Subject: Driverless pallet trucks for our sorting centres

We are a national postal operator and will tender a framework for 200 driverless low-lift pallet trucks a year. They take over the night runs between docks and sorting lines, where we cannot find drivers.

Our pallets are 1,000 mm wide, 1,200 mm deep and open underneath. Each of the two fork openings runs from 130 to 370 mm off the pallet's centre line and is 100 mm high. Tips must not come out at the far side. Loaded pallets stand up to 1.6 m high. The truck carries 1,500 kg at 600 mm from the fork heel, with a lift stroke of 120 mm in at most 6 seconds.

To suit our goods lifts and vans it may be 2,000 mm long, 1,000 mm wide, 2,100 mm high and 450 kg. It must turn within a 1.8 m radius. Laden, we want at least 1.2 m/s. Floors are dry concrete indoors, with slopes up to 2% and worn joints up to 5 mm deep.

Trucks drive about a third of the time and must work 6 hours between charges. Our docks stay: 48 V, up to 40 A, two sprung contacts one above the other, 116 and 178 mm above the floor, reaching 40 mm out of the dock's face.

People walk in the same aisles, so ISO 3691-4 applies. Staff must be able to read the truck's state, stop it, drive it by hand, and set a load down without power. Our own fitters do the repairs, with hand tools and a hoist.

Bids above 30,000 euros a truck will not be considered. We expect a maker with the trade's usual means: machining, sheet and plate work, welding, painting, plastics work, assembly and electrical test, and suppliers of castings, forgings, mouldings, gears, springs, rubber, plating, circuit boards and standard drives.

---

**What the pallet and the floor fix**

The pallet sets the forks. I make each 160 mm wide and 650 over both, so they run from 165 to 325 mm off centre, with 35 and 45 mm to spare in the openings. Lowered, their tops are 90 high. At 1,150 long they stop 50 short of the pallet's far side.

The load is 14.7 kN. With the fork frame and its linkage the lift needs about 16 kN. With the forks up, the load rollers stand 1,287 mm behind the front axle, and the load's centre 315 ahead of the rollers. The rollers therefore take 76% of the payload, about 6 kN each with their share of the truck, and the front axle takes 3.6 kN of it.

**One wheel that drives and steers**

Two fixed driven wheels would steer by their speed difference, but the truck would then turn about their axle and the rollers would have to swivel. There is no room for a swivelling roller in a fork 60 mm deep. So one wheel in the nose drives and steers through ±90°, and the truck can turn about a point between its rollers. The bumper's farthest point then sweeps 1.50 m with the forks up and 1.55 m with them down.

At 2% slope and 2% rolling resistance, 1,890 kg needs 1,890 × 9.81 × 0.04 = 742 N, or 85 N m at the 230 mm wheel. A 4.8 N m servo through 25:1 gives about 110 N m after losses. I run the wheel at 700°/s, just under the motor's 3,000 rpm: 1.40 m/s, and 1.28 when the tyre has worn by 10 mm. The motor stands upright on the steering axis and turns with the gearbox, which keeps the body 515 mm long.

Turning the wheel on the spot under 5.7 kN takes roughly 5,700 × 0.5 × 75/4 mm = 53 N m. A 0.64 N m servo, a 40:1 reducer and an 18 to 90 tooth pair give about 110 N m at 90°/s. The crossed roller bearing, rated 135 kN static, hardly notices the wheel load.

Rigid castors beside the wheel would hold it off the floor in a worn joint. Mine stand on springs: 4 × 12 N/mm × 20 mm = 960 N. Of an estimated 3,100 N on the empty nose, the drive wheel keeps 2,100, and 1,900 in a 5 mm dip. Four 2 mm shims over each castor come out one by one as the tyre wears.

**Lifting heel and tips together**

A screw jack could do 16 kN, but it needs its own brake and overload guard, and a dead truck could not easily set its load down. A bought hydraulic pack has a relief valve and a lowering knob. With a 45 mm bore, 16 kN is 101 bar, and the valve opens at 120. The pump's 2.4 l/min gives 25 mm/s, so 4.8 s for the stroke, and a flow regulator holds the same speed down. For jolts behind the closed check valve I rate the barrel at 160 bar: at the run-out below the bore, its thinnest wall under pressure, 16 × 46 / (2 × 5) = 74 MPa, about a fifth of S355's yield.

A short mast would guide the frame, but something would still have to drive the rollers. Two pairs of lower arms and two upper links make a parallelogram, and cranks on the same arms work the rollers. The frame moves 11 mm lengthwise on the way, so the cylinder is pinned at both ends.

Pulling rods would need a lever under the carrier pivot. That pivot is 34 mm above the floor with the forks down and the lever is 40 long, so it would hit the floor. The rods therefore push, on levers above the pivot. With the forks down each carries about 5.7 kN × 160/40 = 23 kN. A 40 × 25 flat bar, 895 between pins, buckles at about 135 kN if straight. With its offset and threaded end I estimate three times the force at the relief valve, still to be tested.

The cross shaft takes 24 kN a side. One arm on it would bend it, so a 30 mm cheek stands between two arms, and its 25 mm bush sees 24,000 / (25 × 30) = 32 MPa. A 35 mm heel bar and two 20 mm ribs carry the forks' moment up to the ram.

**Steel first welded, then machined**

Cast frames would need patterns and thicker walls, which costs more money and mass than plate at 200 a year. The chassis and fork frame are mostly laser-cut and bent S355 and S235, MAG welded. Welding pulls plates out of place, so the shape must let tools in afterwards. The deck's bearing seat and the four pillar seats are milled in one set-up before anything stands on the deck, which fixes the steering gears' centre distance. Pivots are line-bored from the open sides, through windows and holes left in webs and ribs. Where welds may still stray by 2 mm, shims locate one side and the other floats.

Pins are ground 42CrMo4 in composite bushes. The hood is vacuum-formed 4 mm ABS: its one tool costs far less than an injection mould. Motors, gearboxes, bearings, power pack, battery and sensors are bought.

**Seeing, stopping and charging**

Two scanners look out through slots in the front corners. The navigation lidar sits on a post with its window above 1,850 mm, and a carried load tops out near 1,710. The screen is centred at 1,346 for someone standing. The wired pendant has six keys, a stop and an enabling switch; driven by it, the truck is held to 0.3 m/s.

The 12 N m brake gives 300 N m at the wheel, 2.6 kN at the floor. That stops the laden truck from 1.4 m/s in about 0.75 m if the tyre grips: it needs 2.6 / 5.7 = 0.46, to be measured on your floor.

No scanner looks along the forks. One there would be hidden by every pallet and would add to the price. Fork first, the truck is therefore held to 0.3 m/s, with horn, beacon and a sensor in each tip. Someone behind the load still goes unseen, so fork-first travel must be kept to places that people cannot enter meanwhile. How to guard them has to be worked out with you, and costs floor space and money.

On a new tyre the copper strips sit at the dock's heights. The bumper leads them by 12 mm, twice its switching travel, so a wall trips the bumper first. The strips stay dead until the truck docks.

The steered motor's leads make one loose turn of 80 mm radius about the steering axis, which winds and unwinds. A tray under the roof carries leads across, clear of the motor and the rising ribs. The hose has a 60 mm bend radius and follows the swinging cylinder.

**Assembly, service and the account**

Bushes, links, panels, scanners and castors go into the painted chassis first. The gearbox comes up from below, the ring gear and motors go in from above. The fork frame rolls in from behind with its linkage fitted. Battery, power pack, post and hood follow. Four screws free the hood and four more the battery, which then lifts out forward. Two eye bolts hoist the nose so that the drive wheel comes out below.

- Stroke: met, 120 mm. Lift time: met, 4.8 s. Payload: the cylinder has 19 kN for the 16 needed; the welded frames are to be proved in an overload test.
- Pallet fit: met, with 10 mm over the forks.
- Size: met, 1,732 × 860 × 1,894 mm over bumper and lidar.
- Mass: 390 kg estimated, 395 with the larger battery, to be weighed.
- Turning: met, 1.55 m at worst.
- Speed and slope: met nose first, with 1.28 m/s on a worn tyre and 85 of 110 N m; fork first it is missed, at only 0.3 m/s, and I have to ask you whether your runs allow that.
- Joints 5 mm deep: 1.8 kN stays on the wheel at worst, with 2 mm of wear not yet shimmed out; grip to be tested. The load rollers miss it from a stand if both lie in a joint over about 18 mm wide: at that width they need 2 × 6 kN × 9 / 41.5 = 2.6 kN to climb out, which is all the drive wheel has at its peak. Wider joints would need another roller layout.
- Six hours: missed. 1,920 Wh / 300 W = 6.4 h, but only if the battery is run flat. It must therefore grow to 50 Ah, of whose 2,400 Wh six hours take 1,800; that adds about 5 kg and takes about 15 l instead of 12. Made taller by that quarter, 82 mm, the battery would come through the hood's slope, so the hood or what stands round the battery has to be laid out anew. The 300 W is a budget for one third driving, to be tested.
- Dock: met in voltage and current, and in reach, as the bumper is still 28 mm off the dock's face when the contacts touch. Height: missed on a worn tyre. With 10 mm gone the strips sink by 11.5, and the contacts' centres lie 0.5 mm from their edge. Strips and block must grow upward.
- ISO 3691-4: missed until we have settled how people are kept out behind a backing truck; the rest is to be assessed. Blind travel fork first is the weak spot, and I pay for it in speed and guarded floor.
- Reading, stopping and hand driving: met, by the screen, a stop button on each flank, and the pendant with its own. Lowering without power: drawn, but not yet shown. Under a closed hood the knob would lie behind four screws, out of your staff's reach, so the hood has a 60 mm opening in front of it, whose rubber plug pulls out by hand. The 14 mm knob stands 15 mm behind the hood's face, with 22 mm above and below it for finger and thumb; a full load is still to be lowered this way. Repair with hand tools and a hoist: to be tried with your fitters.
- Price: not costed; that has to be done against your 30,000 euros before a bid. Welded plate, the formed hood, bought drives and only two scanners serve it.

The fork spacing also shuts out 800 mm wide pallets, which you do not use.

The model that follows still has the 40 Ah battery and the 24 mm strips, and nothing that keeps people out behind the truck. Five steps hold up its release. Next I have to:

1. Settle with you how people are kept out behind a backing truck.
2. Lower a full load by the knob, through the hood's opening.
3. Find room for the larger battery, then time the six hours.
4. Make the contact strips taller.
5. Ask you how wide the worn joints are, and whether your runs allow 0.3 m/s fork first.

design.py (build123d, millimetres) builds the pieces and their assembly, and ends with product, the parts list, where each made piece names the folder of its shop programs. Its other words: bodies: what moves as one, the first standing still; joins: how the copies of a body hold; joints: a tree, each at 0 in the pose drawn; stops: copies that meet at the end of a range; loops: pins that close a linkage; couples: gears, screws, belts and cables; rolls: how it runs on the floor; springs: their two ends; cables: drawn only; order: each copy with the way it comes from, and how far; show: about six seconds of the product at work; along: threaded on before the wire is fixed; carries: the load of its use; yearly: how many are made in a year; spec: the ratings, loads, sizes and flows of such a product; drives: what moves each axis; tools: tool points with their payload; unit: two parts of one bought reducer or screw. Part 1 of 6:

FILE: design.py
import functools
import math

from build123d import *


# Driverless low-lift pallet truck, 1500 kg. X runs across it, Y from the nose to the fork tips. The forks are up.


def sin(angle):
    return math.sin(math.radians(angle))


def cos(angle):
    return math.cos(math.radians(angle))


def tan(angle):
    return math.tan(math.radians(angle))


def polar(radius, angle):
    return radius * cos(angle), radius * sin(angle)


# Stock and standard sizes
THIN, SHEET, MEDIUM, PLATE = 3, 6, 8, 12  # steel thicknesses
PITCH = {3: 0.5, 4: 0.7, 5: 0.8, 6: 1, 8: 1.25, 10: 1.5, 12: 1.75}  # ISO metric coarse
CLEAR = {3: 3.4, 4: 4.5, 5: 5.5, 6: 6.6, 8: 9, 10: 11}  # ISO 273 medium
BUTTON_HOLE = 22.3  # IEC 60947-5-1
SENSOR_D, SENSOR_PITCH, SENSOR_L, SENSOR_SUNK = 12, 1, 40, 0.5  # M12 x 1 barrel sensors, set back from any face that a pallet can strike

# Body
HALF, SEAM_Y, REAR_Y, ROOF_Z = 400, 305, 515, 772
SKIRT_Z0, SKIRT_Z1, SKIRT_T = 40, 216, 6
NOSE_FLAT, NOSE_R, NOSE_TURN, CORNER_R = 80, 900, 17, 70
NOSE_LAND = (HALF - NOSE_FLAT - NOSE_R * sin(NOSE_TURN) - CORNER_R * (1 - sin(NOSE_TURN))) / cos(NOSE_TURN)
CORNER = (HALF - CORNER_R, NOSE_R * (1 - cos(NOSE_TURN)) + NOSE_LAND * sin(NOSE_TURN) + CORNER_R * cos(NOSE_TURN))
SLOT_Z0, SLOT_Z1, SLOT_TURN, SLOT_Y, SLOT_R = 88, 124, 6.5, 312, 6  # scanner slots; they start SLOT_TURN along the bow
SCAN_TURN, NOTCHES = 58, ((26, 138), (15, 160))  # the corner notch: its bearing from the nose; half angle and top of each step
WAIST_Z, FLANK_R, FLANK_TURN, SHOULDER_R = 292, 1050, 21, 100
FLANK_LAND = (ROOF_Z - WAIST_Z - FLANK_R * sin(FLANK_TURN) - SHOULDER_R * (1 - sin(FLANK_TURN))) / cos(FLANK_TURN)
ROOF_HALF = HALF - FLANK_R * (1 - cos(FLANK_TURN)) - FLANK_LAND * sin(FLANK_TURN) - SHOULDER_R * cos(FLANK_TURN)
STOP_Y, LAND_PITCH, INLET_D = 400, 62, 30  # the isolator and the charging inlet stand either side of the left stop button
ISOLATOR_L, ISOLATOR_STUDS = 44, 24
BUMPER_Z, BUMPER_H, BUMPER_OUT, BUMPER_END = 65, 38, 30, 505  # it stands 12 ahead of the charging strips, twice its switching travel
RAIL_H, RAIL_END, RAIL_NOSE_X, RAIL_SIDE_YS, BUMPER_LEAD_Y, LEAD_HOLE = 28, 470, 50, (180, 440), 488, 10

# Hood. A row: the nose's y and z, the seam's x and z, the corner radius and the draft of the sides
HOOD_T, HOOD_BOW, HOOD_Z0, HOOD_Y1 = 4, 1600, 218, 303
HOOD_ROWS = [(1, 208, 400, 208, 66, 1.5), (0, 290, 400, 290, 66, 1.5), (1, 370, 397, 370, 64, 2), (3, 450, 388, 450, 60, 2.5), (7, 525, 373, 528, 54, 3), (14, 590, 355, 596, 46, 3),
             (21, 628, 339, 644, 40, 3), (28, 646, 328, 674, 38, 3), (45, 674, 314, 708, 36, 3), (66, 702, 292, 738, 34, 3), (84, 715, 262, 757, 30, 3), (110, 722, 226, 764, 22, 3)]
PANEL_Z0, PANEL_Z1, PANEL_LOW, PANEL_HIGH, PANEL_R, PANEL_RISE, PANEL_BEVEL, PANEL_EDGE = 252, 596, 202, 244, 30, 7, 10, 14
STEP_Y, STEP_Z, STEP_SLOPE, STEP_HALF, STEP_FLARE, STEP_R, STEP_DRAFT, STEP_EDGE, STEP_CREASE = 94, 757, 3, 120, 14, 34, 18, 9, 3
CONTROL_FRONT, CONTROL_BACK, CONTROL_HALF, CONTROL_FLARE, CONTROL_T = 52, 208, 103, 14, 2  # measured along the step
CONTROL_SCREWS = [(s * x, y) for x, y in ((92, 68), (120, 188)) for s in (-1, 1)]
CONTROL_ROW, CONTROL_PITCH, CONTROL_WINDOW = 140, 47, (150, 56)
JOGGLE_AT, JOGGLE_TURN, JOGGLE_R, TONGUE_X, TONGUE_Y, TONGUE_SCREW = 200, 12, 8, (66, 140), (362, 398), (103, 360)  # the control bracket steps down under the roof plate
HOOD_BLOCK_AT, HOOD_BLOCK_L, HOOD_BLOCK_H, HOOD_BLOCK_IN, HOOD_BLOCK_OUT, HOOD_BLOCK_TURN = (376, 255), 50, 24, 14, 18.2, 1.8
HOOD_PEG_D, HOOD_PEG_L, HOOD_PEG_HOLE = 8, 14, 8.6  # the hood drops on two pegs, and the four screws of the control plate hold it down
HOOD_PLUG_D, HOOD_PLUG_GRIP = 60, HOOD_T + 0.4  # a rubber plug before the lowering knob; its lip leaves room for the hood's bow

# Charging block
BLOCK_Z, BLOCK_W, BLOCK_H, BLOCK_T, BLOCK_SCREW_X, BLOCK_SUNK = 147, 152, 98, 17, 52, 5
STRIP_Z, STRIP_L, STRIP_W, STRIP_T, STRIP_R, STRIP_SUNK, STRIP_SCREW_X, STUD_NOSE = 31, 134, 24, 4, 6, 3, 52, 12
CONTACT_D, CONTACT_L, CONTACT_HOLE, CONTACT_TAP, BRAZE_GAP, STUD_WINDOW = 15, 28, 16, 16, 0.1, 26
LIMITER_HOLE, LIMITER_HEAD = 9, (13, 1)  # steel sleeves take the screws' clamping force off the nylon
TERMINAL_T, TERMINAL_L, TERMINAL_D, TERMINAL_WASHER = 2, 24, 7.5, (14, 6.4, 1.5)

# Chassis
DECK_Z0, DECK_T, DECK_HOLE, DECK_SEAT, DECK_NOTCH_Y = 280, 20, 190, 3, 345
DECK_Z1, SLEW_Z, WALL_Y = DECK_Z0 + DECK_T, DECK_Z0 + DECK_T - DECK_SEAT, REAR_Y - MEDIUM
WEB_X, WEB_END, TOWER_Y0, TOWER_Y1, TOWER_KNEE = 145, 432, 288, 440, 662
TOWER_SNIPE, ACCESS_D = 20, 26  # the snipe keeps the tower's weld off the milled seats; webs and ribs have a way for the line-boring bar
TOWER_NECK_Y, WEB_WINDOW, TOWER_DUCT_AT, TOWER_DUCT = TOWER_Y0 + 60, (250, 95, 210, 137.5), (325, 350), 16
ROOF_PLATE_Y, ROOF_PLATE_Z = 332, ROOF_Z - THIN - PLATE
WALL_LOW_HALF, WALL_HIGH_HALF, WALL_OPEN_Z = 335, 160, 668  # a finger gap and more is left over the raised ribs, and 5 beside a rib pin with all its float taken up
SHELF_Z, SHELF_END = SKIRT_Z1 - MEDIUM, 285
DUCT_AT, DUCT_D, CHARGE_DUCT_AT, BAY_DUCT_AT = (240, 92), 30, (100, 50), (360, 345)
EYE_BOLT_AT, EYE_BOLT = (350, 135), (12, 20.5, 30, 54, 30, 53)  # DIN 580: thread, shank, collar, ring outside and inside, height
BEAM, BEAM_WALL, BEAM_R, LUG_RISE = 50, 5, 6, 22

# Drive and steering
STEER_Y, WHEEL_D, WHEEL_W, RIM_D, WHEEL_PCD, TRACTION_RATIOS = 180, 230, 75, 180, 80, (5, 5)
IDLER_X, NECK_D, CASE_X, AXLE_CASE_R, HUB_X = -72, 165, (-112, -42), 75, -12
SLEW_D, SLEW_OD, SLEW_B, SLEW_PITCH, SLEW_ROLLER, SLEW_N, SLEW_PCI, SLEW_PCO, SLEW_HEAD, SLEW_SINK = 115, 240, 28, 178, 11.2, 12, 139, 217, 14, 8.6
MODULE, GEAR_TEETH, PINION_TEETH, BACKLASH, GEAR_W, GEAR_STEP, GEAR_BOSS, GEAR_SPIGOT, GEAR_BORE = 2.5, 90, 18, 0.15, 22, 2, 166, 4, 90
GEAR_Z0 = SLEW_Z + SLEW_B + GEAR_STEP
GEAR_Z1, PINION_X = GEAR_Z0 + GEAR_W, MODULE * (GEAR_TEETH + PINION_TEETH) / 2
MOTOR_W, MOTOR_L, MOTOR_PILOT, MOTOR_PCD, MOTOR_SHAFT, MOTOR_FLANGE, PILOT_DEEP = 130, 160, 110, 145, 19, 13, 5  # 130 frame servo flange
MOTOR_SHAFT_L, MOTOR_PLUG_Y = 46, 76
BRAKE_D, BRAKE_L, BRAKE_BORE, BRAKE_PCD, ENCODER_D, ENCODER_L, ENCODER_PCD = 103, 42.8, 14, 90, 52, 30, 64
RELEASE_D, RELEASE_Z, RELEASE_L = 116, 24, 70  # the brake's hand release
PINION_W, PINION_BORE, KEY_W, KEYWAY_TO = 24, 20, 6, 12.8  # DIN 6885 keyway
REDUCER_W, REDUCER_L, REDUCER_PILOT, REDUCER_PCD, REDUCER_RATIO = 88, 100, 80, 100, 40
SERVO_W, SERVO_L, SERVO_PILOT, SERVO_PCD, SERVO_SHAFT = 60, 105, 50, 70, 14  # 60 frame servo flange
STEER_PLATE_Z, STEER_PLATE_R0, STEER_PLATE_R1, STEER_PLATE_TURN = GEAR_Z1 + 4, 86, 150, 81
PILLAR_R, PILLAR_TURNS, PILLAR_D, DOG_R, HOME_R, HOME_TURN, HOME_HOLE, HOME_GAP = 136, (-68, -36, 36, 68), 20, 98, 96, 54, 16, 2.5
SPIGOT_D, SPIGOT_L, SPIGOT_SEAT, SPIGOT_PLAY, SPIGOT_FREE = 14, 3, 3.5, 0.02, 0.4  # the two outer pillars set the gears' centre distance; the inner two have room in the plate
PILLAR_L, REDUCER_Z, PINION_Z = STEER_PLATE_Z - DECK_Z1, STEER_PLATE_Z + PLATE, GEAR_Z0 - (PINION_W - GEAR_W) / 2

# Sprung castors
CASTOR_X, CASTOR_D, CASTOR_W, CASTOR_H, CASTOR_PLATE, CASTOR_HOLES, CASTOR_TRAIL, CASTOR_HUB = 250, 100, 32, 128, (100, 85, 3), (80, 60), 38, 44
GUIDE_X, GUIDE_D, GUIDE_L, GUIDE_TUBE_D, GUIDE_SEAT, GUIDE_BUSH_L, CASTOR_TRAVEL = 62, 16, 80, 25, 18, 15, 12
SPRING_OD, SPRING_WIRE, SPRING_COILS, SPRING_FREE = 37, 4, 6, 80
CASTOR_SHIM, CASTOR_SHIMS = 2, 4  # one shim comes out on each side for every 2 mm of the drive tyre's wear; at 10 mm the tyre is changed
CARRIER_Z = CASTOR_H + CASTOR_SHIMS * CASTOR_SHIM
GUIDE_HOLE = 12.5  # the guide screws find their place in the bushes before their nuts lock them
SPRING_L, GUIDE_TUBE_L, GUIDE_TOP = SHELF_Z - CARRIER_Z - PLATE, GUIDE_L - CASTOR_TRAVEL, CARRIER_Z + PLATE + GUIDE_L

# Safety scanners
SCANNER_W, SCANNER_OUT, SCANNER_Z0, SCANNER_Z1, SCANNER_HEAD_Z, SCANNER_HOLES = 60, 22, 122, 182, 86, (40, 36)
BRACKET_R, BRACKET_FOOT, BRACKET_SCREW, GUARD_Z, GUARD_SCREW_X = 4, 44, (18, 32), 142, 8

# Lift linkage. Sizes on the fork frame are given with the forks down
LIFT, FORK_X, FORK_W, FORK_Z0, FORK_Z1, FORK_L, FORK_BEND = 120, 245, 160, 30, 90, 1150, 14
FINGER_GAP = 25  # ISO 13854: the least gap between the housing and the rising bulkhead
HEEL_Y, TIP_Y, TAPER_Y, TAPER_TURN, TAPER_R, NOSE_Z0 = REAR_Y + FINGER_GAP + PLATE, 1242, 1577, 16, 14, 54
BULKHEAD_Y, BULKHEAD_Z1, FORK_HALF, END_Y = HEEL_Y - PLATE, 645, FORK_X + FORK_W / 2, HEEL_Y + FORK_L
PIN_D, SHAFT_D, PIN_PLAY, BUSH_WALL, BUSH_PRESS, END_PLAY = 20, 25, 0.05, 1.5, 0.06, 0.5  # f7 pins in wrapped bushes to ISO 3547
CLIPS = {20: (19, 2), 25: (23.9, 2.2)}  # the groove to DIN 471, and the ring's radial wall
CLIP_T, CLIP_SLOT, CLIP_PLAY, PIN_END = 1.14, 1.3, 0.3, 4.5
SEAT_D, SHAFT_SEAT_D, SEAT_LEAD = PIN_D + 2 * BUSH_WALL, SHAFT_D + 2 * BUSH_WALL, 0.6
EYE_W, EYE_L, EYE_THREAD, EYE_DEEP, FINE_PITCH = 32, 50, 20, 28, 1.5
RELIEF_W, RELIEF_UNDER = 3, 2.3  # DIN 76 thread relief
CLEVIS = EYE_W / 2 + BUSH_WALL + END_PLAY
SHAFT_AT, LINK_PIN_AT, ARM_REACH, CRANK_R, CRANK_TURN = (470, 100), (490, 470), 160, 44, 85
ARM_L, ARM_TURN = math.hypot(ARM_REACH, LIFT / 2), math.degrees(math.atan2(LIFT / 2, ARM_REACH))
HINGE_AT, LINK_HINGE_AT = ((y - ARM_REACH, z + LIFT / 2) for y, z in (SHAFT_AT, LINK_PIN_AT))
ARM_TIE_AT = (-ARM_L / 2, -8)
WELD_PLAY = 2  # how far two welded plates may stray; shims take it up where they locate, and the other pivots float
CROSS_TUBE_D, CROSS_TUBE_WALL, CROSS_TUBE_L = 51, 10, 2 * (FORK_X - CLEVIS - PLATE)  # it ties the two inner arms together
ARM_BOSS_R, ARM_TIE_D, ARM_TIE_L = 30, 25, 2 * (CLEVIS + PLATE + SHEET)  # a tie stands through each pair of arms, and is welded outside
CHEEK_T, CHEEK_R, CHEEK_UNDER = 30, 26, 21  # each cheek stands between two arms, so the shaft is in double shear: 24 kN give 32 MPa in its bush
SHAFT_SHIM = CLEVIS - CHEEK_T / 2 - END_PLAY
SEAT_W, SEAT_T, SEAT_UNDER = 50, 25, 22
HINGE_SHIM = (EYE_W - SEAT_T) / 2
BAR_W, BAR_Z1, BAR_ARCH, BAR_WAY, ROD_NOTCH = 35, DECK_Z0 - LIFT - FINGER_GAP, 70, 10, 26  # the heel bar ties the cheeks, forks and ribs together
BAR_Y, NOTCH_Z = BULKHEAD_Y - BAR_W, FORK_Z1 - SHEET - 1
LINK_X, LINK_WASHER = WEB_X - BUSH_WALL - END_PLAY - PLATE, (28, 20.1, 2)  # DIN 988 support rings keep the swinging links off the retaining rings
RIB_T, RIB_Z1, RIB_NECK_Y, RIB_FOOT_Y, RIB_TOE = 20, 517, 470, 452, (497, 112)
RIB_X = LINK_X - BUSH_WALL - END_PLAY - WELD_PLAY - RIB_T
PIVOT_AT, CARRIER_L, LEVER_R, LEVER_TURN, CARRIER_X = (1352, 34), 160, 40, 95, 48
ROLLER_D, ROLLER_W, CORE_D, CORE_BORE, BEARING_OD, BEARING_W, BEARING_SUNK = 85, 90, 70, 41, 47, 14, 1  # 6204 bearings
CARRIER_TURN = -math.degrees(math.asin((LIFT + PIVOT_AT[1] - ROLLER_D / 2) / CARRIER_L))
BEARING_SEAT = BEARING_OD - 0.02  # N7
BEARING_RACE, SLEEVE_D, CARRIER_TUBE_D, BOSS_D, SPACER_D, SPACER_BORE = 28.6, 32, 28, 34, 26, 20.3
ROD_EYE_L, BOSS_L = 2 * (CARRIER_X - BUSH_WALL - END_PLAY), FORK_W / 2 - SHEET - CARRIER_X - PLATE - BUSH_WALL - END_PLAY
BEARING_GAP, SPACER_L = ROLLER_W - 2 * (BEARING_SUNK + BEARING_W), CARRIER_X - ROLLER_W / 2 + BEARING_SUNK - END_PLAY / 2
ROD_W, ROD_H, ROD_L, ROD_DROP, ROD_THREAD_L = 40, 25, 868, 3, 42  # flat bar: it buckles at three times the force that the relief valve allows
FORK_PIN_L = FORK_W - 2  # the fork pins end inside the forks' flanks; a spring pin to ISO 8752 locks each:
SPRING_PIN_D = 5  # nominal diameter: that of the drilled hole
SPRING_PIN_L = 28  # length
SPRING_PIN_WALL = 1  # wall thickness
SPRING_PIN_CHAMFER = 1  # length of the tapered ends
SPRING_PIN_SLOT = 0.6  # slot width, fitted
CONDUIT_D, CONDUIT_WALL, CONDUIT_Z, CONDUIT_END = 8, 1, 62, 1557
CONDUIT_X = FORK_X - FORK_W / 2 + SHEET + CONDUIT_D / 2
TIP_SENSOR_Z, PALLET_SENSOR_Z, JUNCTION_AT, JUNCTION_SIZE, BAR_DUCT_AT, BAR_DUCT = 69, 162, (-60, 250), (50, 60, 26), (-20, 525), 12
PALLET_SENSOR_D, PALLET_SENSOR_L = 30, 60  # M30 x 1.5
FLAP_W, FLAP_T, FLAP_TOP, FLAP_FOOT, FLAP_L, FLAP_TURN, FLAP_SCREW = 90, 0.8, 330, 30, 195, 13, (28, 12)  # it stands 44 out, and switches some 24 before the pallet is home

# Lift cylinder
CYLINDER_Y, BORE, BARREL_D, RAM_D, GLAND_THREAD, PORT_THREAD = 400, 45, 56, 30, 48, 14  # M14 x 1.5 ports to ISO 9974-1
BASE_L, BASE_SPIGOT, STUD_L, PISTON_L, PISTON_THREAD, PISTON_DEEP, PISTON_STUD, GLAND_IN, GLAND_OUT, GLAND_THREAD_L = 42, 12, 23, 30, 16, 24, 19, 33, 8, 14
PORT_Z, GROOVE_ROOT, GROOVE_W = 14, 48, 2.5  # the port lies well under the seam; base and barrel each have half of its V groove
RUN_OUT_D, RUN_OUT_L = 46, BASE_SPIGOT + 5  # takes the spigot, and lets the hone run out: the bore is honed after welding
SEAL_LIP, SEAL_FLARE = 38.5, 0.8  # the seal snaps over the piston's lip; its own lips are drawn unpressed
SEAL_ID, SEAL_H, SEAL_GROOVE, SEAL_Z, WIPER_D, WIPER_H, OIL_WAY, PORT_DEEP, BREATHER = 35, 7, 8, 6, 38, 4, 8, 14, 2
ELBOW_OUT, ELBOW_UP, ADAPTOR_L, PORT_WAY, PORT_X, PORT_FACE, PORT_SEAL, OIL_GROOVE = 22, 34, 34, 30, 25, 23, (22, 14.7, 1.5), (6, 1.5)
FOOT_PIN_Z = SKIRT_Z0 + BEAM + LUG_RISE
BARREL_Z0, BARREL_L = FOOT_PIN_Z + EYE_L + BASE_L, BASE_SPIGOT + PISTON_L + LIFT + GLAND_IN
RAM_L = LIFT + GLAND_IN + GLAND_OUT + 3
RAM_PIN_Z = BARREL_Z0 + BASE_SPIGOT + PISTON_L + RAM_L + EYE_L

# Power pack, battery and electrics
PACK_AT, PACK_H, PACK_MOTOR, PACK_TANK, PACK_HALF, PACK_BACK = (255, 150, 440), 60, (114, 150), (130, 106), 60, 70  # it stands at the front right, open on three sides with the hood off
PACK_SCREW_XS, PACK_PORT_X, PACK_VALVE_L, FILLER_AT, FILLER_D, HOSE_DUCT_AT = (0, 42), -34, 52, (46, -78), 24, (343, 440)
PACK_Y, PACK_BRACKET_W, PACK_BRACKET_Z1, PACK_BRACKET_R, PACK_BRACKET_FOOT = PACK_AT[1] + PACK_BACK, 126, 474, 10, 48
PACK_FOOT_SPOTS = [(PACK_AT[0] + s * 44, PACK_Y + 48) for s in (-1, 1)]
BATTERY_AT, BATTERY_SIZE, BATTERY_FEET, BATTERY_FOOT_T, BATTERY_HANDLE = (-219, 174), (174, 208, 330), (90, 232), 4, (120, 40, 12)
BATTERY_PORT_Y, BATTERY_PORT_H, BATTERY_PORTS = 84, 14, {"power": (44, 50), "charge": (-14, 36), "data": (-54, 16)}  # keyed sockets on its lid: x and width
LIFT_SENSOR_R, LIFT_SENSOR_PAST = 95, 8.5  # past each end of the link's swing, so that its edge comes over the sensor in the last 10 mm of lift
HORN_AT, HORN_EARS, HORN_H = (-232, 614), 64, 32
ELECTRICS_Y, POWER_SCREWS = WALL_Y - SHEET, [(178, 316), (366, 316), (178, 704), (268, 704)]
POWER_EDGE = [(166, 306), (166, 716), (280, 716), (324, 630), (356, 546), (377, 450), (377, 306)]
SIGNAL_SCREWS = [(-172, 316), (-366, 316), (-172, 630), (-296, 630)]
SIGNAL_EDGE = [(-162, 306), (-162, 640), (-320, 640), (-356, 566), (-377, 470), (-377, 306)]
TRAY_HALF, TRAY_Z1, TRAY_BACK, TRAY_FLOOR, TRAY_LIP, TRAY_T, TRAY_R, TRAY_SCREW_Z = 160, 748, 50, 38, 34, 2, 3, 739
EDGING_WALL, EDGING_GRIP = 1, 3  # a rubber strip over each cut end of the tray
DEVICES = {"Traction drive": (222, 420, 100, 150, 48), "Steering drive": (210, 565, 70, 80, 34), "Main contactor": (348, 372, 56, 64, 56), "Charging contactor": (318, 470, 56, 64, 56),
           "Main fuse": (268, 565, 34, 76, 30), "Branch fuses": (306, 569, 34, 72, 30), "Minus bar": (222, 668, 44, 64, 24), "Precharge relay": (296, 372, 34, 56, 34),
           "Controller": (-240, 405, 116, 150, 42), "Safety controller": (-338, 400, 72, 126, 70), "Converter": (-326, 530, 56, 64, 34)}  # x, z, width, height, depth
SOCKETS = {"Traction drive": (3, 4), "Steering drive": (2, 3), "Main contactor": (2, 3), "Charging contactor": (2, 2), "Main fuse": (1, 4), "Branch fuses": (1, 3), "Minus bar": (2, 3), "Precharge relay": (1, 3),
           "Controller": (2, 5), "Safety controller": (3, 6), "Converter": (2, 3), "Junction box": (2, 2)}  # columns and rows of keyed sockets
EAR, EAR_T, SOCKET_SIZE = 7, 2, (16, 12, 5)
BUNDLE_D, FORK_LEAD_D, P_CLIP_W, P_CLIP_T, P_CLIP_SCREW = 22, 6, 10, 1.5, 8  # clips at the ends of the two slack loops; the screw's distance from the cable
LOOP_T, LOOP_BEND_R, LOOP_HALF, LOOP_NECK, LOOP_FRONT, LOOP_RISE, LOOP_CLIP_UP = 4, 5, 48, 28, 12, 34, 22  # the bracket on the brake that clamps the steered motor's leads
LOOP_Z0, LOOP_Z1, LOOP_BEND, LOOP_R = 620, 646, 36, 80  # they rise through one turn about the steering axis, which winds up and unwinds like a clock spring
FORK_LEAD_X = JUNCTION_AT[0] - JUNCTION_SIZE[0] / 4
BOARD_AT, BOARD_SIZE, BOARD_HOLES, BOARD_STAND = (-234, 545), (120, 80, 1.6), (110, 70), 10
BOARD_PLUGS = {1: (-43, 30), 2: (-28, 30), 3: (-13, 30), 4: (8, 30), 5: (34, 30), 6: (-38, -30), 7: (-15, -30), 8: (0, -30), 9: (13, -30), 10: (34, -30)}  # J1 to J10

# Post, screen and pendant
POST_Y, POST_W, POST_WALL, POST_R, POST_Z1, FOOT_W, FOOT_BOLTS, POST_DUCT = 422, 50, 3, 6, 1800, 124, 96, 36
POST_Z0, POST_FRONT = ROOF_Z + PLATE, POST_Y - POST_W / 2
SCREEN_Z, SCREEN_Y, SCREEN_W, SCREEN_H, SCREEN_R, SCREEN_SCREWS = 1352, 286, 360, 288, 10, (332, 260)
CASE_W, CASE_H, CASE_T, CASE_R, CASE_DUCT, TAB_W, VESA, PAD_W = 356, 284, 2, 2, 28, 24, 100, 120  # VESA 100
CASE_Y = POST_FRONT - SHEET
CASE_DEEP = CASE_Y - SCREEN_Y - THIN
BEZEL, GLASS, SCREEN_BODY, BEZEL_SCREWS, BEZEL_DROP = (286, 192, 8), (226, 142), (250, 160, 34), (270, 178), 6
BEZEL_SLIT, BEZEL_SLIT_AT, BEZEL_SLOPE, BEZEL_SUNK = (3, 26), (-137, 40), 10, 4
SOCKET_AT, SOCKET_D, PLUG_L = (130, 335), 24, 78
CAMERA_Z, CAMERA_SIZE, CAMERA_SCREWS, CAMERA_DUCT, LAMP_THREAD, LAMP_OUT = 1608, (78, 86, 54), (64, 50), 14, 16, 39
CAMERA_WINDOW, LIDAR_H, BEACON_L = (62, 24), (44, 42), 84
HEAD_SIZE, LIDAR_W, LIDAR_SCREWS, HEAD_DUCT, BEACON_X, BEACON_DUCT_Z = (190, 84), 80, 66, 24, 70, 1690
GROMMET_HOLE, GROMMET_WALL, GROMMET_RIM = 10, 1.75, 1.5
PENDANT_AT, PENDANT_TILT, PENDANT_HEAD, PENDANT_WALL, PENDANT_R = (231, 345, 1344), 12, (88, 60, 70), 3, 6
GRIP_X, GRIP_R, GRIP_SIZE, GRIP_CAP, PEG_X, PEG_D, PEG_L, PEG_FLOOR, KEYPAD_T, KEYPAD_SUNK, KEYPAD_SCREWS = 26, 5, (28, 32, 126), (46, 40, 8), -23, 18, 40, 9, 2, 4, (44, 54)
HOLDER_Z0, HOLDER_SIZE, HOLDER_SCREWS, HOLDER_SCREW_Z, HOLDER_HOLE, HOLDER_HOLE_Z, PEG_LEAD = 1256, (36, 46, 42), 30, 11, 4, 22, 3
PENDANT_STOP_Z, PENDANT_KEYS_Z, SMALL_HOLE, GLAND_L, GLAND_HOLE, GLAND_NUT = 13, -16, 16.2, 22, 12.4, (15, 4)
GLAND_TAIL, GLAND_RIBS, STOP_GUARD = 56, 8, (30, 46, 27, 1.5)  # the guard: across its foot and its rim, height, wall
COIL_D, COIL_R, COIL_PITCH, COIL_SIDE = 4, 12, 10, (0.6, 0.8, 0)
COIL_AXIS = [(178, 322, 1014), (202, 300, 922), (231, 262, 822), (259, 240, 782), (304, 222, 754), (338, 225, 748), (349, 252, 764), (310, 290, 802), (275, 316, 830)]
PLUG_TAIL, PENDANT_TAIL = [(142, 332, 1078), (166, 325, 1042)], [(262, 328, 866), (250, 336, 898), (206, 348, 951), (160, 356, 1018), (183, 352, 1060)]
ENABLE_Z, ENABLE_PAD, ENABLE_BODY, ENABLE_SCREWS, ENABLE_FLANGE = -78, (18, 66, 21), (11, 36, 14), 52, 2  # the enabling switch lies under the fingers, on the grip's far side
STOP_SIZES = {22: (29.5, 2, 40, 42, 44), 16: (20, 5, 30, 27, 26)}  # collar across and high, head across, rise, depth behind the panel
STOP_STEM, STOP_CAP = {22: (14, 16), 16: (12, 1)}, {22: (22, 13), 16: (13, 13.5)}  # the bright stem across and high; the head's neck across, and its cap's height
START_HOOP = (24, 22, 2)  # the wire guard over the start button: width, height, wire

BOTTOM, TOP = (Align.CENTER, Align.CENTER, Align.MIN), (Align.CENTER, Align.CENTER, Align.MAX)
UP, DOWN, RIGHT, LEFT, FRONT, BACK = (0, 0, 1), (0, 0, -1), (1, 0, 0), (-1, 0, 0), (0, -1, 0), (0, 1, 0)
SIDES = (-1, 1)


# Sketches


def outline(*corners, plane=Plane.XY):
    """A polygon through (x, y) or, with a rounded corner, (x, y, radius)."""
    with BuildSketch(plane) as sketch:
        Polygon(*[c[:2] for c in corners], align=None)
        for x, y, radius in (c for c in corners if len(c) > 2):
            fillet(sketch.vertices().sort_by_distance((x, y, 0))[0], radius)
    return sketch.sketch


def mirrored(*corners):
    """The corners of a right half, and those of the left."""
    return [*corners, *[(-c[0], *c[1:]) for c in corners[::-1]]]


def lever(*eyes):
    """The taut outline round circles (x, y, radius), given anticlockwise."""
    flanks = []
    for a, b in zip(eyes, eyes[1:] + eyes[:1]):
        turn = math.degrees(math.atan2(b[1] - a[1], b[0] - a[0]) - math.acos((a[2] - b[2]) / math.dist(a[:2], b[:2])))
        flanks.append([Vector(c[:2]) + polar(c[2], turn) for c in (a, b)])
    with BuildSketch() as sketch:
        with BuildLine():
            for (p, q), (following, _) in zip(flanks, flanks[1:] + flanks[:1]):
                Line(p, q)
                TangentArc(q, following, tangent=q - p)
        make_face()
    return sketch.sketch


def turned(*points):
    """Half the section of a turned piece, through (diameter, z)."""
    return outline(*[(d / 2, z) for d, z in points], plane=Plane.XZ)


def slab(width, height, radius, z=0, x=0, y=0):
    with BuildSketch(Plane.XY.offset(z)) as sketch:
        with Locations((x, y)):
            RectangleRounded(width, height, radius)
    return sketch.sketch


def grid(width, height, x=0, y=0):
    return [(x + i * width / 2, y + j * height / 2) for j in SIDES for i in SIDES]


def circle(diameter, count, start=0):
    return [polar(diameter / 2, start + 360 * k / count) for k in range(count)]


def walk(steps, t, start=(0, 0), heading=0):
    """Where each step of a bent strip begins, and where the last ends. A step is a length, or (inside radius, angle); the metal lies to the left."""
    marks = [Location((*start, 0), heading)]
    for step in steps:
        if isinstance(step, tuple):
            radius = step[0] + t if step[1] > 0 else -step[0]
            marks.append(marks[-1] * Location((radius * sin(step[1]), radius * (1 - cos(step[1])), 0), step[1]))
        else:
            marks.append(marks[-1] * Pos(step, 0))
    return marks


def strip_side(strip, depth):
    """The edges along a bent strip, at that depth in the metal."""
    marks, edges = walk(*strip), []
    for step, a, b in zip(strip[0], marks, marks[1:]):
        p, q = (a * Pos(0, depth)).position, (b * Pos(0, depth)).position
        edges.append(Edge.make_tangent_arc(p, a.x_axis.direction, q) if isinstance(step, tuple) else Edge.make_line(p, q))
    return edges


def bent(strip, plane=Plane.XY):
    """The section of a bent strip."""
    near, far = strip_side(strip, 0), strip_side(strip, strip[1])
    return plane * Face(Wire([*near, *far, Edge.make_line(near[0] @ 0, far[0] @ 0), Edge.make_line(near[-1] @ 1, far[-1] @ 1)]))


def within(strip):
    """All that a bent strip encloses."""
    edges = strip_side(strip, strip[1])
    return Face(Wire([*edges, Edge.make_line(edges[-1] @ 1, edges[0] @ 0)]))


def round_nose(out, t, end):
    """A strip that runs round the nose from y = end to y = end, its outside standing out from the skirt's."""
    side = [end - CORNER[1], (CORNER_R + out - t, 90 - NOSE_TURN), NOSE_LAND, (NOSE_R + out - t, NOSE_TURN)]
    return [*side, 2 * NOSE_FLAT, *side[::-1]], t, (-HALF - out, end), -90


def at(point, way, x_way=None):
    """The place of a piece whose z points that way."""
    return Location(Plane(origin=point, x_dir=x_way, z_dir=way) if x_way else Plane(origin=point, z_dir=way))


def tooth_outline(teeth):
    """An involute spur gear of 20 degrees, with a tooth on +x."""
    pitch_r = MODULE * teeth / 2
    base, root, tip = pitch_r * cos(20), pitch_r - 1.25 * MODULE, pitch_r + MODULE
    involute = lambda r: math.degrees(math.tan(a := math.acos(min(base / r, 1))) - a)
    half = lambda r: 90 / teeth - math.degrees(BACKLASH / 2 / pitch_r) + involute(pitch_r) - involute(r)
    radii = [max(base, root) + (tip - max(base, root)) * k / 4 for k in range(5)]
    edges = []
    for k in range(teeth):
        mid = 360 * k / teeth
        for side in SIDES:
            edges.append(Edge.make_spline([Vector(polar(r, mid + side * half(r))) for r in radii]))
            if base > root:
                edges.append(Edge.make_line(polar(root, mid + side * half(base)), polar(base, mid + side * half(base))))
        edges.append(Edge.make_three_point_arc(polar(tip, mid - half(tip)), polar(tip, mid), polar(tip, mid + half(tip))))
        edges.append(Edge.make_three_point_arc(polar(root, mid + half(root)), polar(root, mid + 180 / teeth), polar(root, mid + 360 / teeth - half(root))))
    return Face(Wire(edges))


FLANK = [WAIST_Z - SKIRT_Z1, (FLANK_R - THIN, FLANK_TURN), FLANK_LAND, (SHOULDER_R - THIN, 90 - FLANK_TURN)]
SKIRT = round_nose(0, SKIRT_T, REAR_Y)
RAIL = round_nose(THIN, THIN, RAIL_END)
HOUSING = [*FLANK, 2 * ROOF_HALF, *FLANK[::-1]], THIN, (HALF, SKIRT_Z1), 90
FORK_LEG = FORK_Z1 - FORK_Z0 - FORK_BEND - SHEET
CHANNEL = [FORK_LEG, (FORK_BEND, 90), FORK_W - 2 * (FORK_BEND + SHEET), (FORK_BEND, 90), FORK_LEG], SHEET, (FORK_W / 2, FORK_Z0), 90
TAPER_L = (END_Y - SHEET - TAPER_Y - (TAPER_R + SHEET) * sin(TAPER_TURN)) / cos(TAPER_TURN)
TIP_SIDE = [TAPER_Y - TIP_Y, (TAPER_R, TAPER_TURN), TAPER_L], SHEET, (FORK_W / 2, TIP_Y), 90
NOSE_HALF = walk(*TIP_SIDE)[-1].position.X
PACK_BRACKET = [PACK_BRACKET_Z1 - DECK_Z1 - PACK_BRACKET_R - MEDIUM, (PACK_BRACKET_R, 90), PACK_BRACKET_FOOT], MEDIUM, (PACK_Y, PACK_BRACKET_Z1), -90
LOOP_BACK = MOTOR_PLUG_Y - BUNDLE_D / 2 - P_CLIP_T
LOOP_BRACKET = [LOOP_BACK - LOOP_FRONT - LOOP_BEND_R - LOOP_T, (LOOP_BEND_R, 90), LOOP_RISE - LOOP_BEND_R - LOOP_T], LOOP_T, (LOOP_FRONT, 0), 0
TRAY = [TRAY_BACK, (TRAY_R, -90), TRAY_FLOOR, (TRAY_R, -90), TRAY_LIP], TRAY_T, (TOWER_NECK_Y - TRAY_T, TRAY_Z1), -90
BRACKET = [SHELF_Z - SCANNER_Z0 - BRACKET_R - THIN, (BRACKET_R, 90), BRACKET_FOOT - BRACKET_R - THIN], THIN, (0, SCANNER_Z0), 90
FLAP = [FLAP_FOOT, (10, FLAP_TURN), FLAP_L], FLAP_T, (0, 0), -90
STEP_TOP = Plane((0, STEP_Y, STEP_Z), RIGHT, (0, -sin(STEP_SLOPE), cos(STEP_SLOPE)))
CONTROL_SEAT = STEP_TOP.offset(-HOOD_T - SHEET)
JOGGLE_START = tuple(CONTROL_SEAT.from_local_coords((0, CONTROL_FRONT)))[1:]
JOGGLE_DOWN = [JOGGLE_AT - CONTROL_FRONT, (JOGGLE_R, -STEP_SLOPE - JOGGLE_TURN)]
JOGGLE_L = (walk([*JOGGLE_DOWN, (JOGGLE_R, JOGGLE_TURN)], SHEET, JOGGLE_START, STEP_SLOPE)[-1].position.Y + SHEET - ROOF_PLATE_Z) / sin(JOGGLE_TURN)
JOGGLE = [*JOGGLE_DOWN, JOGGLE_L, (JOGGLE_R, JOGGLE_TURN)]
CONTROL_BRACKET = [*JOGGLE, TONGUE_Y[1] - walk(JOGGLE, SHEET, JOGGLE_START, STEP_SLOPE)[-1].position.X], SHEET, JOGGLE_START, STEP_SLOPE
TONGUE_SPOTS, BAY_DUCT_SPOTS = ([(s * x, y) for s in SIDES] for x, y in (TONGUE_SCREW, BAY_DUCT_AT))
STOP_PLACES = [at((s * spot.X, STOP_Y, spot.Y), (s * cos(FLANK_TURN), 0, sin(FLANK_TURN)), BACK) for spot in [(walk(*HOUSING)[2] * Pos(FLANK_LAND / 2, 0)).position] for s in SIDES]
ISOLATOR, INLET = (Pos(0, s * LAND_PITCH) * STOP_PLACES[0] for s in SIDES)
BATTERY_SCREWS, EYE_BOLT_SPOTS = grid(*BATTERY_FEET, *BATTERY_AT), [(s * EYE_BOLT_AT[0], EYE_BOLT_AT[1]) for s in SIDES]
SCANNER_PLACES = [Location((s * CORNER[0], CORNER[1], 0), s * SCAN_TURN) * Pos(0, -SCANNER_OUT) for s in SIDES]
SCANNER_SCREWS = grid(*SCANNER_HOLES, y=(SCANNER_Z0 + SCANNER_Z1) / 2)
BRACKET_SCREWS = [(s * BRACKET_SCREW[0], SCANNER_W / 2 + BRACKET_SCREW[1]) for s in SIDES]
PILLAR_SPOTS = [polar(PILLAR_R, turn) for turn in PILLAR_TURNS]
LIFT_SENSOR_SPOTS = [tuple(Vector(LINK_HINGE_AT) + polar(LIFT_SENSOR_R, s * (ARM_TURN + LIFT_SENSOR_PAST)))[:2] for s in SIDES]
PENDANT_PLACE = Pos(PENDANT_AT) * Rot(0, PENDANT_TILT, 0)
ENABLE_SEAT = at((GRIP_X, ENABLE_PAD[2], ENABLE_Z), BACK, LEFT)
HOOD_PLUG = at((PACK_AT[0] + 7, 24, PACK_AT[2]), (0.164, -1, 0.034))  # square to the hood before the lowering knob, and clear of the raised panel


# Chassis


def make_skirt():
    bow = NOSE_FLAT + NOSE_R * sin(SLOT_TURN), NOSE_R * (1 - cos(SLOT_TURN))
    slot_h = 2 * (SLOT_Z1 - SLOT_Z0)
    with BuildPart() as skirt:
        extrude(bent(SKIRT, Plane.XY.offset(SLOT_Z0)), SKIRT_Z1 - SLOT_Z0, UP)
        for s in SIDES:
            with Locations((s * (bow[0] + 2 * SLOT_R + HALF / 2), 0, SLOT_Z0)):
                Box(HALF, 2 * (SLOT_Y - 2 * SLOT_R), slot_h, mode=Mode.SUBTRACT)
            for end, along in (((s * bow[0], bow[1], SLOT_Z0), Vector(s * cos(SLOT_TURN), sin(SLOT_TURN))), ((s * HALF, SLOT_Y, SLOT_Z0), Vector(FRONT))):
                with BuildSketch(Plane(end, along, along.cross(Vector(UP)))):
                    RectangleRounded(8 * SLOT_R, slot_h, SLOT_R, align=(Align.MIN, Align.CENTER))
                extrude(amount=2 * SKIRT_T, both=True, mode=Mode.SUBTRACT)
            for half, top in NOTCHES:
                rays = [(s * (CORNER[0] + HALF / 2 * sin(SCAN_TURN + k * half)), CORNER[1] - HALF / 2 * cos(SCAN_TURN + k * half)) for k in SIDES]
                extrude(outline((s * CORNER[0], CORNER[1]), *rays, plane=Plane.XY.offset(SLOT_Z0)), top - SLOT_Z0, UP, mode=Mode.SUBTRACT)
            with Locations(at((s * BLOCK_SCREW_X, 0, BLOCK_Z), FRONT)):
                Hole(6 / 2, 2 * SKIRT_T)
            with Locations(at((0, 0, BLOCK_Z + s * STRIP_Z), FRONT)):
                Hole(STUD_WINDOW / 2, 2 * SKIRT_T)
    return skirt.part


def make_skirt_band():  # closes the scanner slots from below and carries the bumper
    with BuildPart() as band:
        extrude(bent(SKIRT, Plane.XY.offset(SKIRT_Z0)), SLOT_Z0 - SKIRT_Z0, UP)
        for s in SIDES:
            with Locations(at((s * RAIL_NOSE_X, 0, BUMPER_Z), FRONT), *[at((s * HALF, y, BUMPER_Z), (s, 0, 0)) for y in RAIL_SIDE_YS]):
                Hole(5 / 2, 2 * SKIRT_T)
        with Locations(at((-HALF, BUMPER_LEAD_Y, BUMPER_Z), LEFT)):
            Hole(LEAD_HOLE / 2, 2 * SKIRT_T)
    return band.part


def make_housing():
    with BuildPart() as housing:
        extrude(bent(HOUSING, Plane.XZ.offset(-REAR_Y)), REAR_Y - SEAM_Y, FRONT)
        for d, places in ((BUTTON_HOLE, [*STOP_PLACES, ISOLATOR]), (INLET_D + 0.3, [INLET])):
            with Locations(*places):
                Hole(d / 2, 2 * THIN)
        with Locations((0, POST_Y, ROOF_Z)):
            Hole(POST_DUCT / 2, 2 * THIN)
            with GridLocations(FOOT_BOLTS, FOOT_BOLTS, 2, 2):
                Hole(CLEAR[10] / 2, 2 * THIN)
    return housing.part


def make_rear_wall():
    with BuildPart() as wall:
        with BuildSketch():
            add(within(HOUSING))
            add(outline(*mirrored((HALF - SKIRT_T, SKIRT_Z0), (HALF - SKIRT_T, SKIRT_Z1))))
            add(outline(*mirrored((WALL_LOW_HALF, 0), (WALL_LOW_HALF, DECK_Z0, 8), (WALL_HIGH_HALF, DECK_Z0), (WALL_HIGH_HALF, WALL_OPEN_Z, 12))), mode=Mode.SUBTRACT)
        extrude(amount=MEDIUM)
        with Locations(*SIGNAL_SCREWS, *POWER_SCREWS):
            Hole(6 / 2)
    return wall.part


def make_deck():
    edge = HALF - THIN
    with BuildPart() as deck:
        extrude(outline(*mirrored((WEB_X + 20, 22), (340, 58, 40), (382, 110, 40), (382, SEAM_Y + 2), (edge, SEAM_Y + 2), (edge, WALL_Y), (WEB_X, WALL_Y), (WEB_X, DECK_NOTCH_Y, 12))), DECK_T)
        with Locations((0, STEER_Y, DECK_T)):
            CounterBoreHole(DECK_HOLE / 2, SLEW_OD / 2 + 0.05, DECK_SEAT)
            with Locations(*circle(SLEW_PCO, SLEW_N), *PILLAR_SPOTS):
                Hole(8 / 2)
            with Locations(*PILLAR_SPOTS):
                Hole(SPIGOT_D / 2, SPIGOT_SEAT)
        with Locations(CHARGE_DUCT_AT, *BAY_DUCT_SPOTS, *[(s * CASTOR_X + k * GUIDE_X, STEER_Y) for s in SIDES for k in SIDES]):  # ways for cables and for the key to the castor guides
            Hole(DUCT_D / 2)
        for d, spots in ((8, BATTERY_SCREWS + PACK_FOOT_SPOTS), (EYE_BOLT[0], EYE_BOLT_SPOTS)):
            with Locations(*spots):
                Hole(d / 2)
        with Locations(at((FORK_LEAD_X - FORK_LEAD_D / 2 - P_CLIP_SCREW, DECK_NOTCH_Y, DECK_T / 2), BACK)):
            Cylinder(5 / 2, 12, align=TOP, mode=Mode.SUBTRACT)
    return deck.part


@functools.cache
def make_web():
    inner = NOSE_R - SKIRT_T
    front = NOSE_R - math.sqrt(inner ** 2 - (WEB_X + PLATE - NOSE_FLAT) ** 2)
    with BuildPart() as web:
        extrude(outline((front, SKIRT_Z0), (WEB_END, SKIRT_Z0), (WEB_END, DECK_Z0), (30, DECK_Z0), (30, SKIRT_Z1 + 14), (front, SKIRT_Z1 - 2)), PLATE)
        extrude(slab(*WEB_WINDOW[:2], 25, 0, *WEB_WINDOW[2:]), PLATE, mode=Mode.SUBTRACT)  # the wheel bolts and the hinge seats are reached through it
        with Locations((CYLINDER_Y, FOOT_PIN_Z)):
            Hole(ACCESS_D / 2)
    return web.part


def tower_blank():
    with BuildPart() as tower:
        extrude(outline((TOWER_Y0, DECK_Z1 + TOWER_SNIPE), (TOWER_Y0 + TOWER_SNIPE, DECK_Z1), (TOWER_Y1, DECK_Z1), (TOWER_Y1, ROOF_PLATE_Z), (TOWER_NECK_Y, ROOF_PLATE_Z),
                        (TOWER_NECK_Y, TOWER_KNEE + 12, 12), (TOWER_Y0, TOWER_KNEE, 12)), PLATE)
        with Locations(LINK_HINGE_AT):
            Hole(PIN_D / 2)
        with Locations(at((TOWER_NECK_Y, TRAY_SCREW_Z, PLATE / 2), LEFT)):
            Cylinder(5 / 2, 15, align=TOP, mode=Mode.SUBTRACT)
    return tower.part


def make_left_tower():
    with BuildPart() as tower:
        add(tower_blank())
        with Locations(TOWER_DUCT_AT):
            Hole(TOWER_DUCT / 2)
    return tower.part


def make_right_tower():
    with BuildPart() as tower:
        add(tower_blank())
        with Locations(HOSE_DUCT_AT):
            Hole(DUCT_D / 2)
        with Locations(*LIFT_SENSOR_SPOTS):
            Hole(SENSOR_D / 2)
        with Locations(at((TOWER_Y0, LOOP_Z1 - BUNDLE_D / 2 - P_CLIP_SCREW, PLATE / 2), LEFT)):
            Cylinder(5 / 2, 12, align=TOP, mode=Mode.SUBTRACT)
    return tower.part


def make_roof_plate():
    with BuildPart() as roof:
        extrude(outline(*mirrored((WEB_X + 2 * PLATE, ROOF_PLATE_Y, 6), (WEB_X + 2 * PLATE, TOWER_Y1 + PLATE, 6), (FOOT_W / 2 + 10, WALL_Y))), PLATE)
        with Locations((0, POST_Y)):
            Hole(POST_DUCT / 2)
            with GridLocations(FOOT_BOLTS, FOOT_BOLTS, 2, 2):
                Hole(10 / 2)
        with Locations(*TONGUE_SPOTS):
            Hole(8 / 2)
    return roof.part


def control_outline(front, back):
    return mirrored((CONTROL_HALF, front, 8), (CONTROL_HALF + (back - front) * tan(CONTROL_FLARE), back, 4))

def make_control_bracket():
    """It is screwed under the roof plate by two tongues, once the drive unit is in."""
    (inner, half), (root, end) = TONGUE_X, TONGUE_Y
    with BuildPart() as bracket:
        extrude(bent(CONTROL_BRACKET, Plane.YZ), half, both=True)
        plan = mirrored((CONTROL_HALF, CONTROL_FRONT, 8), (half, JOGGLE_AT - SHEET), (half, 2 * JOGGLE_AT))
        extrude(outline(*plan, plane=CONTROL_SEAT), 8 * SHEET, both=True, mode=Mode.INTERSECT)
        extrude(CONTROL_SEAT * slab(*CONTROL_WINDOW, 8, y=CONTROL_ROW), SHEET, mode=Mode.SUBTRACT)
        extrude(slab(2 * inner, 2 * (end - root), 8, ROOF_PLATE_Z, y=end), -SHEET, mode=Mode.SUBTRACT)  # room for the post's bolts
        with Locations(CONTROL_SEAT.offset(SHEET)), Locations(*CONTROL_SCREWS):
            Hole(5 / 2, 2 * SHEET)
        with Locations(*[(*spot, ROOF_PLATE_Z) for spot in TONGUE_SPOTS]):
            Hole(CLEAR[8] / 2, 2 * SHEET)
    return bracket.part


@functools.cache
def make_shelf():
    with BuildPart() as shelf:
        with BuildSketch():
            add(within(SKIRT))
            add(outline((WEB_X + PLATE, 0), (HALF, 0), (HALF, SHELF_END), (WEB_X + PLATE, SHELF_END)), mode=Mode.INTERSECT)
        extrude(amount=MEDIUM)
        with Locations(*[(CASTOR_X + s * GUIDE_X, STEER_Y) for s in SIDES]):
            Hole(GUIDE_TUBE_D / 2 + 0.1)
        with Locations(DUCT_AT):
            Hole(DUCT_D / 2)
        with Locations(HOOD_BLOCK_AT, *[SCANNER_PLACES[1] * Pos(spot) for spot in BRACKET_SCREWS]):
            Hole(6 / 2)
    return shelf.part


def seat_cutter(d, length):
    """A reamed seat along z from 0, with a lead-in at each end."""
    with BuildPart() as cutter:
        revolve(turned((0, 0), (d + 2 * SEAT_LEAD, 0), (d, SEAT_LEAD), (d, length - SEAT_LEAD), (d + 2 * SEAT_LEAD, length), (0, length)), Axis.Z)
    return cutter.part


@functools.cache
def make_hinge_seat():
    with BuildPart() as seat:
        with Locations((0, -SEAT_UNDER)):
            Box(SEAT_W, DECK_Z0 - HINGE_AT[1] + SEAT_UNDER, SEAT_T, align=(Align.CENTER, Align.MIN, Align.MIN))
        add(seat_cutter(SEAT_D, SEAT_T), mode=Mode.SUBTRACT)
    return seat.part


def box_section(width, wall, radius, length):
    with BuildPart() as tube:
        with BuildSketch():
            RectangleRounded(width, width, radius)
            RectangleRounded(width - 2 * wall, width - 2 * wall, radius - wall, mode=Mode.SUBTRACT)
        extrude(amount=length)
    return tube.part


def beam(length):
    with BuildPart() as tube:
        add(box_section(BEAM, BEAM_WALL, BEAM_R, length))
        with Locations(at((0, BEAM / 2, length / 2), BACK)):  # vent for welding
            Hole(CLEAR[5] / 2, 2 * BEAM_WALL)
    return tube.part


def make_foot_beam():
    return beam(2 * WEB_X)


def make_ram_beam():
    return beam(2 * RIB_X)


@functools.cache
def make_cylinder_lug():
    half = BEAM / 2 - BEAM_R
    with BuildPart() as lug:
        with BuildSketch():
            Circle(half)
            Rectangle(2 * half, LUG_RISE, align=(Align.CENTER, Align.MAX))
        extrude(amount=PLATE)
        Hole(PIN_D / 2)
    return lug.part


# Hood and nose


def hood_row(k, wall=0):
    """The hood's row at place k, on a smooth curve through the given rows, moved in by wall."""
    rows = [[2 * a - b for a, b in zip(*HOOD_ROWS[:2])], *HOOD_ROWS, [2 * b - a for a, b in zip(*HOOD_ROWS[-2:])]]
    i = min(int(k), len(HOOD_ROWS) - 2)
    t, terms = k - i, [(b, (c - a) / 2, a - 2.5 * b + 2 * c - d / 2, (d - a) / 2 + 1.5 * (b - c)) for a, b, c, d in zip(*rows[i:i + 4])]
    y, z, x, seam_z, radius, draft = (a + t * (b + t * (c + t * d)) for a, b, c, d in terms)
    dy, dz, dx, seam_dz, _, _ = (b + t * (2 * c + 3 * t * d) for a, b, c, d in terms)
    nose, flank = wall / math.hypot(dy, dz), wall / math.hypot(dx, seam_dz)
    return y + nose * dz, z - nose * dy, x - flank * seam_dz, seam_z + flank * dx, radius - flank * seam_dz, draft


def hood_section(y, z, half, seam_z, radius, draft):
    """A bowed front, round corners and drafted sides, on a plane that rises from the nose to the seam."""
    tilt = math.degrees(math.atan2(seam_z - z, HOOD_Y1 - y))
    depth, past = (HOOD_Y1 - y) / cos(tilt), 20
    front, back = half - depth * tan(draft), half + past * tan(draft)
    sag = front ** 2 / (2 * HOOD_BOW)
    with BuildSketch(Plane((0, y, z), RIGHT, (0, -sin(tilt), cos(tilt)))) as section:
        with BuildLine():
            ThreePointArc((-front, sag), (0, 0), (front, sag))
            Polyline((front, sag), (back, depth + past), (-back, depth + past), (-front, sag))
        make_face()
        fillet(section.vertices().sort_by(Axis.Y)[:2], radius)
    return section.sketch.face()


def panel_rim(inset, rise=0, flat=None):
    """The raised panel's outline, laid on the bowed nose and lifted off it by rise; or on the plane y = flat."""
    rows = [hood_row(k / 4) for k in range(4 * len(HOOD_ROWS) - 3)]
    rim = outline(*mirrored((PANEL_LOW - inset, PANEL_Z0 + inset, PANEL_R - inset), (PANEL_HIGH - inset, PANEL_Z1 - inset, PANEL_R - inset)))

    def laid(p):
        a, b = next((a, b) for a, b in zip(rows, rows[1:]) if b[1] > p.Y)
        y = a[0] + (b[0] - a[0]) * (p.Y - a[1]) / (b[1] - a[1]) + p.X ** 2 / (2 * HOOD_BOW) - rise
        return Vector(p.X, y if flat is None else flat, p.Y)
    return Wire([Edge.make_spline([laid(edge @ (k / 6)) for k in range(7)]) for edge in rim.wire().order_edges()])


@functools.cache
def hood_body(wall=0):
    """The solid that the hood's outside encloses or, with wall, its inside."""
    shell = Solid.make_loft([hood_section(*hood_row(k / 2, wall)).outer_wire() for k in range(2 * len(HOOD_ROWS) - 1)])
    shift = wall * math.tan(math.atan2(PANEL_RISE, PANEL_BEVEL) / 2)
    top, foot = shift + 1.5 * PANEL_BEVEL, shift - PANEL_BEVEL / 2
    bevel = Solid.make_loft([panel_rim(top, flat=-30), panel_rim(top, 1.5 * PANEL_RISE - wall), panel_rim(foot, -PANEL_RISE / 2 - wall), panel_rim(foot, flat=60)], ruled=True)
    with BuildPart() as step:
        plans = []
        for drop in (0, 60):
            grow, far = drop * tan(STEP_DRAFT) - wall * tan(45 - STEP_DRAFT / 2), HOOD_Y1 - STEP_Y + 10
            half = STEP_HALF + grow * tan(45 - STEP_FLARE / 2)
            plans.append(outline(*mirrored((half, -grow, STEP_R + grow), (half + (far + grow) * tan(STEP_FLARE), far)), plane=STEP_TOP.offset(-wall - drop)))
        loft(plans, ruled=True)
        fillet(step.faces().sort_by(Axis.Z)[-1].edges().sort_by(Axis.Y)[:-1], STEP_EDGE - wall)
    panel = shell.moved(Location((0, -PANEL_RISE, 0))) & bevel
    with BuildPart() as body:
        add(shell)
        add(panel)
        fillet(min(body.faces(), key=lambda face: face.center().Y + abs(face.center().Z - (PANEL_Z0 + PANEL_Z1) / 2)).edges(), PANEL_EDGE - wall)
        add(step.part)
        if not wall:  # the sheet bridges the crease round the step
            rims = [edge for face in body.faces() if (box := face.bounding_box()).min.Z > PANEL_Z1 and box.size.X < 3 * STEP_HALF and abs(box.center().X) < 1.5 * STEP_HALF for edge in face.edges()]
            fillet([edge for edge in rims if sum(edge.is_same(other) for other in rims) == 1 and edge.bounding_box().min.Y < HOOD_Y1], STEP_CREASE)
    return body.part
